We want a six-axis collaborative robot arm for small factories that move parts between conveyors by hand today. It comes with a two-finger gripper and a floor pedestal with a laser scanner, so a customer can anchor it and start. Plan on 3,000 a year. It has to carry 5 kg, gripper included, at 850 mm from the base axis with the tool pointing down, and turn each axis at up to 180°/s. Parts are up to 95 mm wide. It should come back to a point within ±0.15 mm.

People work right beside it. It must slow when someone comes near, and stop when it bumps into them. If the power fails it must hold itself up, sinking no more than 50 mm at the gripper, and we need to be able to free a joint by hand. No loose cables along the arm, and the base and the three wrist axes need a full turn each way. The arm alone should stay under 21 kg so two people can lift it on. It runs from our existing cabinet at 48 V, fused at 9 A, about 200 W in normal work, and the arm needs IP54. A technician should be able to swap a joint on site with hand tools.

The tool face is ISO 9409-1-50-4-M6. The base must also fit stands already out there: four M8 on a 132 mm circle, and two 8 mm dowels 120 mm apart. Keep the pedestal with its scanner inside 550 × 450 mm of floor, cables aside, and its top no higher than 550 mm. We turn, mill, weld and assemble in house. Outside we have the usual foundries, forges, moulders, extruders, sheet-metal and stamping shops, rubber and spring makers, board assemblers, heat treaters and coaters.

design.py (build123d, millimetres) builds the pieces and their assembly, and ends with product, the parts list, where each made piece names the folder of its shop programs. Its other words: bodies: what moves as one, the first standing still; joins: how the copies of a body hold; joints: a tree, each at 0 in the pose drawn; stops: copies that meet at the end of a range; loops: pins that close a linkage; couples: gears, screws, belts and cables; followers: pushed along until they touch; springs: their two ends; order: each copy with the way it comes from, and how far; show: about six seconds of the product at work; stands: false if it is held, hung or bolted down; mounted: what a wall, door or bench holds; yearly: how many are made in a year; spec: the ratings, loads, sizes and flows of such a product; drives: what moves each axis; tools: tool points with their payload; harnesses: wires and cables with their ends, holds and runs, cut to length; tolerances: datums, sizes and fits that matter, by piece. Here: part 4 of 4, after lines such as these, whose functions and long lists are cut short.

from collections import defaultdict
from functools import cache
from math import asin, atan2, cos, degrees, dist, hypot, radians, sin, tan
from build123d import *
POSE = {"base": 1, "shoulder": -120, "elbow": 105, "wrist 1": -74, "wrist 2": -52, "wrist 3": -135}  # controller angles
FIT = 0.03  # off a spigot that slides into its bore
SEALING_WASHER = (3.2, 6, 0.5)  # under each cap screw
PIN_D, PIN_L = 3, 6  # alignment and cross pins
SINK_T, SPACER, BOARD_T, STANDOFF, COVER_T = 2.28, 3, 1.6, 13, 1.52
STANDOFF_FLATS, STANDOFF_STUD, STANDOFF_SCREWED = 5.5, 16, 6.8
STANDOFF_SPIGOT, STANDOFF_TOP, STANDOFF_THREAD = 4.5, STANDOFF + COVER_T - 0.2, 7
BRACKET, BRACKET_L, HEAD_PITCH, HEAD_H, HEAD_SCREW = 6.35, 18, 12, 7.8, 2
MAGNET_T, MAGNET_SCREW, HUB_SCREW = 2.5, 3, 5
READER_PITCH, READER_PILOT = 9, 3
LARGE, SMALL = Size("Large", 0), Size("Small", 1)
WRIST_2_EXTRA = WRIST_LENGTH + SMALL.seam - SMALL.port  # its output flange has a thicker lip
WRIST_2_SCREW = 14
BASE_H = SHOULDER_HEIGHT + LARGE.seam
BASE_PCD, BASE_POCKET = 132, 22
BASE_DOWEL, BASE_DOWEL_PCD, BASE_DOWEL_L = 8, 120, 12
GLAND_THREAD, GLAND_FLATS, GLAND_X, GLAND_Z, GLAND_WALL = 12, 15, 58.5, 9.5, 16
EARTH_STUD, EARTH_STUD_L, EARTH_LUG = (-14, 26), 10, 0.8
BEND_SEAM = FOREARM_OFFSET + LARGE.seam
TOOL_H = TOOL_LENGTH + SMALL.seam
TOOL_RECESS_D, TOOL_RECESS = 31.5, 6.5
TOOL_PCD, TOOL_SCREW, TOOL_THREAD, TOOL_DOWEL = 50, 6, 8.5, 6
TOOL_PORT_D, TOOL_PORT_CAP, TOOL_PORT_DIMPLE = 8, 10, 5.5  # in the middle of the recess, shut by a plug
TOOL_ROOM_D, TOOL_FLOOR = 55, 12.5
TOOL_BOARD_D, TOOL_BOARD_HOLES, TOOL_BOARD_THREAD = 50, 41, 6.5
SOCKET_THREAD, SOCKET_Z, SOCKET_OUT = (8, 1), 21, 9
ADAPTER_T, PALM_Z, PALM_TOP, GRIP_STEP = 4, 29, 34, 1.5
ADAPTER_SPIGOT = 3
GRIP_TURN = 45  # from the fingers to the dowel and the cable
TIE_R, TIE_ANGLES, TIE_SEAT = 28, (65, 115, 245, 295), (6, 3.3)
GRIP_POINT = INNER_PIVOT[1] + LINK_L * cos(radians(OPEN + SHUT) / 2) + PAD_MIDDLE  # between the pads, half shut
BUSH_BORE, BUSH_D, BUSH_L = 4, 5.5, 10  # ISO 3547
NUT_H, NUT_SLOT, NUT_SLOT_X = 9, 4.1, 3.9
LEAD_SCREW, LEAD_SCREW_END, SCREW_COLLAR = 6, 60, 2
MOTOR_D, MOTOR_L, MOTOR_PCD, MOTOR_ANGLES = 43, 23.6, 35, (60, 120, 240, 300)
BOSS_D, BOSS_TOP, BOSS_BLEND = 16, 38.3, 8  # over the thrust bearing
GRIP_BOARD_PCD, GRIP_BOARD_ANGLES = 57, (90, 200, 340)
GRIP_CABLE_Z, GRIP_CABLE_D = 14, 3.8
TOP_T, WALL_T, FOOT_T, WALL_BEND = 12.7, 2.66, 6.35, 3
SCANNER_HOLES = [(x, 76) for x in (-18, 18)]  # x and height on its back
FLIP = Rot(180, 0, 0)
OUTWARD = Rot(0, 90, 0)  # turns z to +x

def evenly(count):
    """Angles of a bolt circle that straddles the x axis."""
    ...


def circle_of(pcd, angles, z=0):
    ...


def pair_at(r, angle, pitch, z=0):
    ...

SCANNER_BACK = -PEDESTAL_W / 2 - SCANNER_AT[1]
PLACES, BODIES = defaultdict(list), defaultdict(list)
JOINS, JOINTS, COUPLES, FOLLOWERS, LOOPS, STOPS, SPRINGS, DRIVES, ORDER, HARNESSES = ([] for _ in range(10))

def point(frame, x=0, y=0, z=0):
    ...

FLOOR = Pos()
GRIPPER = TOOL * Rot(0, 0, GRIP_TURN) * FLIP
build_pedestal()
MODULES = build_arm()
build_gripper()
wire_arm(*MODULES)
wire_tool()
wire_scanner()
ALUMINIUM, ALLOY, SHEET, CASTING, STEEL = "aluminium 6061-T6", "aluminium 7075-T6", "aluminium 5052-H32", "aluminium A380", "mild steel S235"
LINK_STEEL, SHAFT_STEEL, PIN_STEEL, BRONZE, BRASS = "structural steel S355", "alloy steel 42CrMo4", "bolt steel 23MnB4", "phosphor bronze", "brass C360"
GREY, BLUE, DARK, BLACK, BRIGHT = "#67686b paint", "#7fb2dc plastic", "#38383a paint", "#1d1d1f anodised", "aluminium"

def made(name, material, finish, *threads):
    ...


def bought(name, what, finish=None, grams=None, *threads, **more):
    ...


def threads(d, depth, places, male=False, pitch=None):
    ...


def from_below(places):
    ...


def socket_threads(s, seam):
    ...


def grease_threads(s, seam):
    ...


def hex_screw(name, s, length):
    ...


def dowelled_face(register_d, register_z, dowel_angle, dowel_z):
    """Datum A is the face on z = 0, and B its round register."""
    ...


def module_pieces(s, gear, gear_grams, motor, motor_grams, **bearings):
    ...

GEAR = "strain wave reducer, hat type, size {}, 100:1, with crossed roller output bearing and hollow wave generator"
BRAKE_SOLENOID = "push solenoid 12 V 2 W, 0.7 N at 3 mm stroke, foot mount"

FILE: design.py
GRIP_MOTOR = "flat brushless gear motor 43 x 23.6, 24 V, 8:1, 0.65 N m at 1.3 A, 380 rpm, with Hall sensors"
THRUST = "thrust ball bearing F6-12M, 6x12x4.5"
LASER_SCANNER = "safety laser scanner 24 V 4 W, with M4 brass inserts"
PIECES = [
    *module_pieces(LARGE, GEAR.format(25), (510, 620, 180), "frameless servo motor kit 85x23, 48 V, 2.3 N m, 0.16 N m/A rms, 3030 rpm", (480, 190),
                   front="ball bearing 6806-2Z, 30x42x7", rear="ball bearing 6805-2Z, 25x37x7", axle="ball bearing 6702-2Z, 15x21x4"),
    *module_pieces(SMALL, GEAR.format(14), (185, 190, 35), "frameless servo motor kit 50x14, 48 V, 0.5 N m, 0.15 N m/A rms, 3030 rpm", (110, 38),
                   front="ball bearing 6704-2Z, 20x27x4", rear="ball bearing 6803-2Z, 17x26x5", axle="ball bearing 679-2Z, 9x14x4.5"),
    made("Wrist 2 output flange", ALLOY, BRIGHT, grease_threads(SMALL, SMALL.seam - WRIST_2_EXTRA)),
    hex_screw("Wrist 2 coupling screw", SMALL, WRIST_2_SCREW),
    made("Brake pin", PIN_STEEL, "steel"),
    made("Brake spring", "spring steel", "steel"),
    made("Encoder bracket", ALUMINIUM, BRIGHT),
    bought("Solenoid", BRAKE_SOLENOID, "zinc steel", 9),
    bought("Solenoid screw", "ISO7045 M2x3"),
    bought("Solenoid plunger", BRAKE_SOLENOID, "steel", 1.2),
    bought("Encoder head", "optical encoder read head 3.3 V, 10 lines a mm, with leads", "#4a3528 plastic", 3),
    bought("Ring reader", "absolute magnetic encoder read head 3.3 V, 17 bit SSI, with leads", "black plastic", 1.5, threads(2, 3.5, pair_at(0, 0, READER_PITCH))),
    bought("Spacer", f"round spacer 3.2 x 5.5 x {SPACER}", "nickel", material="brass"),
    made("Board standoff", BRASS, "brass", threads(3, STANDOFF_SCREWED, [Pos(0, 0, -STANDOFF_STUD) * FLIP], True), threads(3, STANDOFF_THREAD, [Pos(0, 0, STANDOFF_TOP)])),
    bought("Set screw", f"ISO4026 M3x{HUB_SCREW}"),
    bought("Magnet screw", f"ISO4026 M2x{MAGNET_SCREW}"),
    bought("Encoder screw", "ISO4762 M2x4"),
    bought("Head screw", f"ISO4762 M{HEAD_SCREW}x16"),
    bought("Cap screw", "ISO7380 M3x6", "stainless steel"),
    bought("Sealing washer", "nylon sealing washer {} x {} x {}".format(*SEALING_WASHER), "white plastic", material="PA6"),
    bought("Grease screw", "ISO7380 M3x6", "stainless steel"),
    bought("Tool grease screw", "ISO4762 M3x6", "stainless steel"),

    bought("Pin", f"ISO2338 {PIN_D}x{PIN_L}"),
    made("Base plate", ALUMINIUM, BRIGHT, socket_threads(LARGE, Pos(0, 0, BASE_H)), threads(GLAND_THREAD, GLAND_WALL - 1, [Pos(GLAND_X, 0, GLAND_Z) * OUTWARD])),
    bought("Base screw", "ISO4762 M8x20"),
    bought("Base dowel", f"ISO2338 {BASE_DOWEL}x{BASE_DOWEL_L}"),
    bought("Gland", "EMC cable gland M12x1.5, for 5 to 8 mm, with screen contact", "nickel", None, threads(GLAND_THREAD, 8, [FLOOR], True), material="brass"),
    bought("Earth stud", f"STUD M4x{EARTH_STUD_L}"),
    bought("Earth nut", "hexagon nut M4 with captive toothed washer", "zinc steel", None, threads(4, 3.2, [Pos(0, 0, 3.8)]), material="steel"),
    made("Upper tube", ALUMINIUM, BRIGHT),
    made("Tube flange", ALUMINIUM, BRIGHT, grease_threads(LARGE, 0)),
    made("Elbow bend", "aluminium A356", GREY, socket_threads(LARGE, Pos(0, 0, BEND_SEAM))),
    *[bought(name, "self-adhesive cable tie mount 10 x 10", "white plastic", material="ABS") for name in ("Tie mount", "Tube tie mount")],
    made("Forearm tube", ALUMINIUM, BRIGHT),
    made("Forearm flange", ALUMINIUM, BRIGHT, grease_threads(SMALL, 0)),
    made("Forearm ring", "rubber NBR", "black rubber"),
    made("Tool flange", ALUMINIUM, BRIGHT, socket_threads(SMALL, Pos(0, 0, TOOL_H)), threads(3, TOOL_BOARD_THREAD, pair_at(0, 0, TOOL_BOARD_HOLES, TOOL_FLOOR)),
         threads(TOOL_SCREW, TOOL_THREAD, from_below(circle_of(TOOL_PCD, evenly(4)))),
         threads(SOCKET_THREAD[0], 10, [Pos(SMALL.port_d / 2, 0, SOCKET_Z) * OUTWARD], pitch=SOCKET_THREAD[1])),
    made("Tool board", "FR4", "green plastic"),
    bought("Tool board screw", "ISO4762 M3x10"),
    bought("Blanking plug", f"silicone blanking plug for a hole of {TOOL_PORT_D}", "#d9d9d0 plastic", material="silicone"),
    bought("Tool socket", "M8 panel connector, 8 pins, with leads", "nickel", 6,
           threads(SOCKET_THREAD[0], 7, [FLOOR, Pos(0, 0, SOCKET_OUT)], True, SOCKET_THREAD[1])),
    bought("Tool plug", "M8 angled cable plug, 8 pins", "black plastic", 7, threads(SOCKET_THREAD[0], 6, [Pos(0, 0, SOCKET_OUT)], pitch=SOCKET_THREAD[1])),
    bought("Tool dowel", f"ISO2338 {TOOL_DOWEL}x8"),
    bought("Tool screw", f"ISO7380 M{TOOL_SCREW}x10"),
    made("Gripper adapter", ALUMINIUM, BRIGHT, threads(3, ADAPTER_T, circle_of(2 * TIE_R, TIE_ANGLES, ADAPTER_T))),
    made("Gripper body", ALUMINIUM, BRIGHT),
    bought("Gripper grommet", f"rubber grommet {GRIP_CABLE_D} x 6", "black rubber", material="rubber"),
    made("Palm", ALUMINIUM, BLACK, threads(2, PALM_TOP - PALM_Z, circle_of(GRIP_BOARD_PCD, GRIP_BOARD_ANGLES, PALM_TOP))),
    bought("Gripper motor", GRIP_MOTOR, "zinc steel", 74, threads(3, 4.5, circle_of(MOTOR_PCD, MOTOR_ANGLES))),
    bought("Gripper motor flange", GRIP_MOTOR, "steel", 9),
    *[bought(f"Thrust bearing {side} washer", THRUST, "steel", material="steel") for side in ("shaft", "housing")],
    made("Lead screw", SHAFT_STEEL, "blackened steel", threads(LEAD_SCREW, LEAD_SCREW_END - BOSS_TOP, [Pos(0, 0, LEAD_SCREW_END)], True)),
    made("Drive nut", BRONZE, "bronze", threads(LEAD_SCREW, NUT_H, [Pos(0, 0, NUT_H / 2)])),
    made("Gripper board", "FR4", "green plastic"),
    bought("Gripper spacer", f"round spacer 2.2 x 4 x {SPACER}", "nickel", material="brass"),
    bought("Gripper board screw", "ISO4762 M2x8"),
    bought("Motor screw", "ISO7380 M3x8"),
    bought("Tie screw", "ISO4762 M3x30"),
    made("Drive link", LINK_STEEL, "blackened steel"),
    made("Guide link", LINK_STEEL, "blackened steel"),
    made("Link pin", PIN_STEEL, "blackened steel"),
    bought("Link bush", f"wrapped bush {BUSH_BORE} x {BUSH_D} x {BUSH_L}, steel with a PTFE lining, ISO 3547", "zinc steel", material="steel"),
    made("Finger", ALUMINIUM, BLACK),
    made("Finger pad", "rubber NBR", "black rubber"),
    made("Pedestal foot", STEEL, DARK),
    made("Pedestal front", STEEL, DARK),
    made("Pedestal back", STEEL, DARK),
    bought("Hatch nut", "CLINCH M4"),
    made("Pedestal top", STEEL, DARK, threads(8, TOP_T, circle_of(BASE_PCD, evenly(4), TOP_T))),
    made("Hatch", "steel DC01", DARK),
    bought("Panel screw", "ISO7380 M4x8"),
    bought("Scanner case", LASER_SCANNER, "#5c93c8 plastic", 380, threads(4, 8, [Pos(x, SCANNER_BACK, z) * Rot(-90, 0, 0) for x, z in SCANNER_HOLES])),
    bought("Scanner window", LASER_SCANNER, "black plastic", 120),
]

product = {
    "name": "Six-axis collaborative robot arm",
    "yearly": 3000,
    "pieces": {name: piece for entry in PIECES for name, piece in entry.items()},
    "bodies": dict(BODIES),
    "joins": JOINS,  # the thread locker on all screws and studs inside joints and gripper, and on the tool socket, isn't listed
    "joints": JOINTS,  # the axes have the modules' whole travel; the controller keeps links from meeting each other or the pedestal
    "couples": COUPLES,
    "followers": FOLLOWERS,
    "loops": LOOPS,
    "stops": STOPS,
    "springs": SPRINGS,
    "drives": DRIVES,
    # Wrist 1 holds 5 kg without end up to 100 from the tool face. At the pads its worst attitude asks a little more than its rating and
    # under half its peak, so the controller limits the time spent there.
    "tools": [{"on": "Palm-1", "at": point(GRIPPER, z=GRIP_POINT), "payload_kg": 5}],  # the gripper counts toward the 5 kg, and is carried here on top of them
    "harnesses": HARNESSES,
    "order": ORDER,
    "show": [
        {"move": {"base": -12, "shoulder": 58, "elbow": -22, "wrist 1": -37, "wrist 2": -38, "wrist 3": 30}, "seconds": 1.2},
        {"move": {"grip": 2200}, "seconds": 1.3},
        {"move": {"base": 60, "shoulder": 15, "elbow": -10, "wrist 1": -6, "wrist 2": -38, "wrist 3": 110}, "seconds": 1},
        {"move": {"base": 165, "shoulder": 52, "elbow": -10, "wrist 1": -43, "wrist 2": -38, "wrist 3": 210}, "seconds": 1.2},
        {"move": {"grip": 0}, "seconds": 1.3},
        {"move": {name: 0 for name in POSE}, "seconds": 1.8},
    ],
    "tolerances": {
        # Spigot and dowel go in at once, so each dowel hole is reamed from a probed zero: the flange's recess, and the rim that is turned with the spigot.
        "Tool flange": dowelled_face(TOOL_RECESS_D, TOOL_RECESS / 2, 0, TOOL_RECESS / 2),
        "Gripper adapter": dowelled_face(TOOL_RECESS_D - FIT, -ADAPTER_SPIGOT / 2, GRIP_TURN, ADAPTER_T / 2),
        # The cross pins' holes get their last reaming through tube and plug, once these are bonded.
        "together": [["Forearm tube", "Forearm flange"], ["Forearm tube", "Elbow bend"], ["Upper tube", "Tube flange"]],
    },
    "stands": False,
    "mounted": ["Pedestal foot-1"],  # by four M12 floor anchors, which aren't drawn
    "spec": {
        "grams": 18400 + 400 + 36000 + 500,
        "volts": 48,
        "watts": 200,
        "ip": 54,  # the arm's; the gripper's linkage and the pedestal are open
        "mates": [["Tool flange-1", f"PCD {TOOL_PCD}"], ["Base plate-1", f"PCD {BASE_PCD}"]],
    },
}
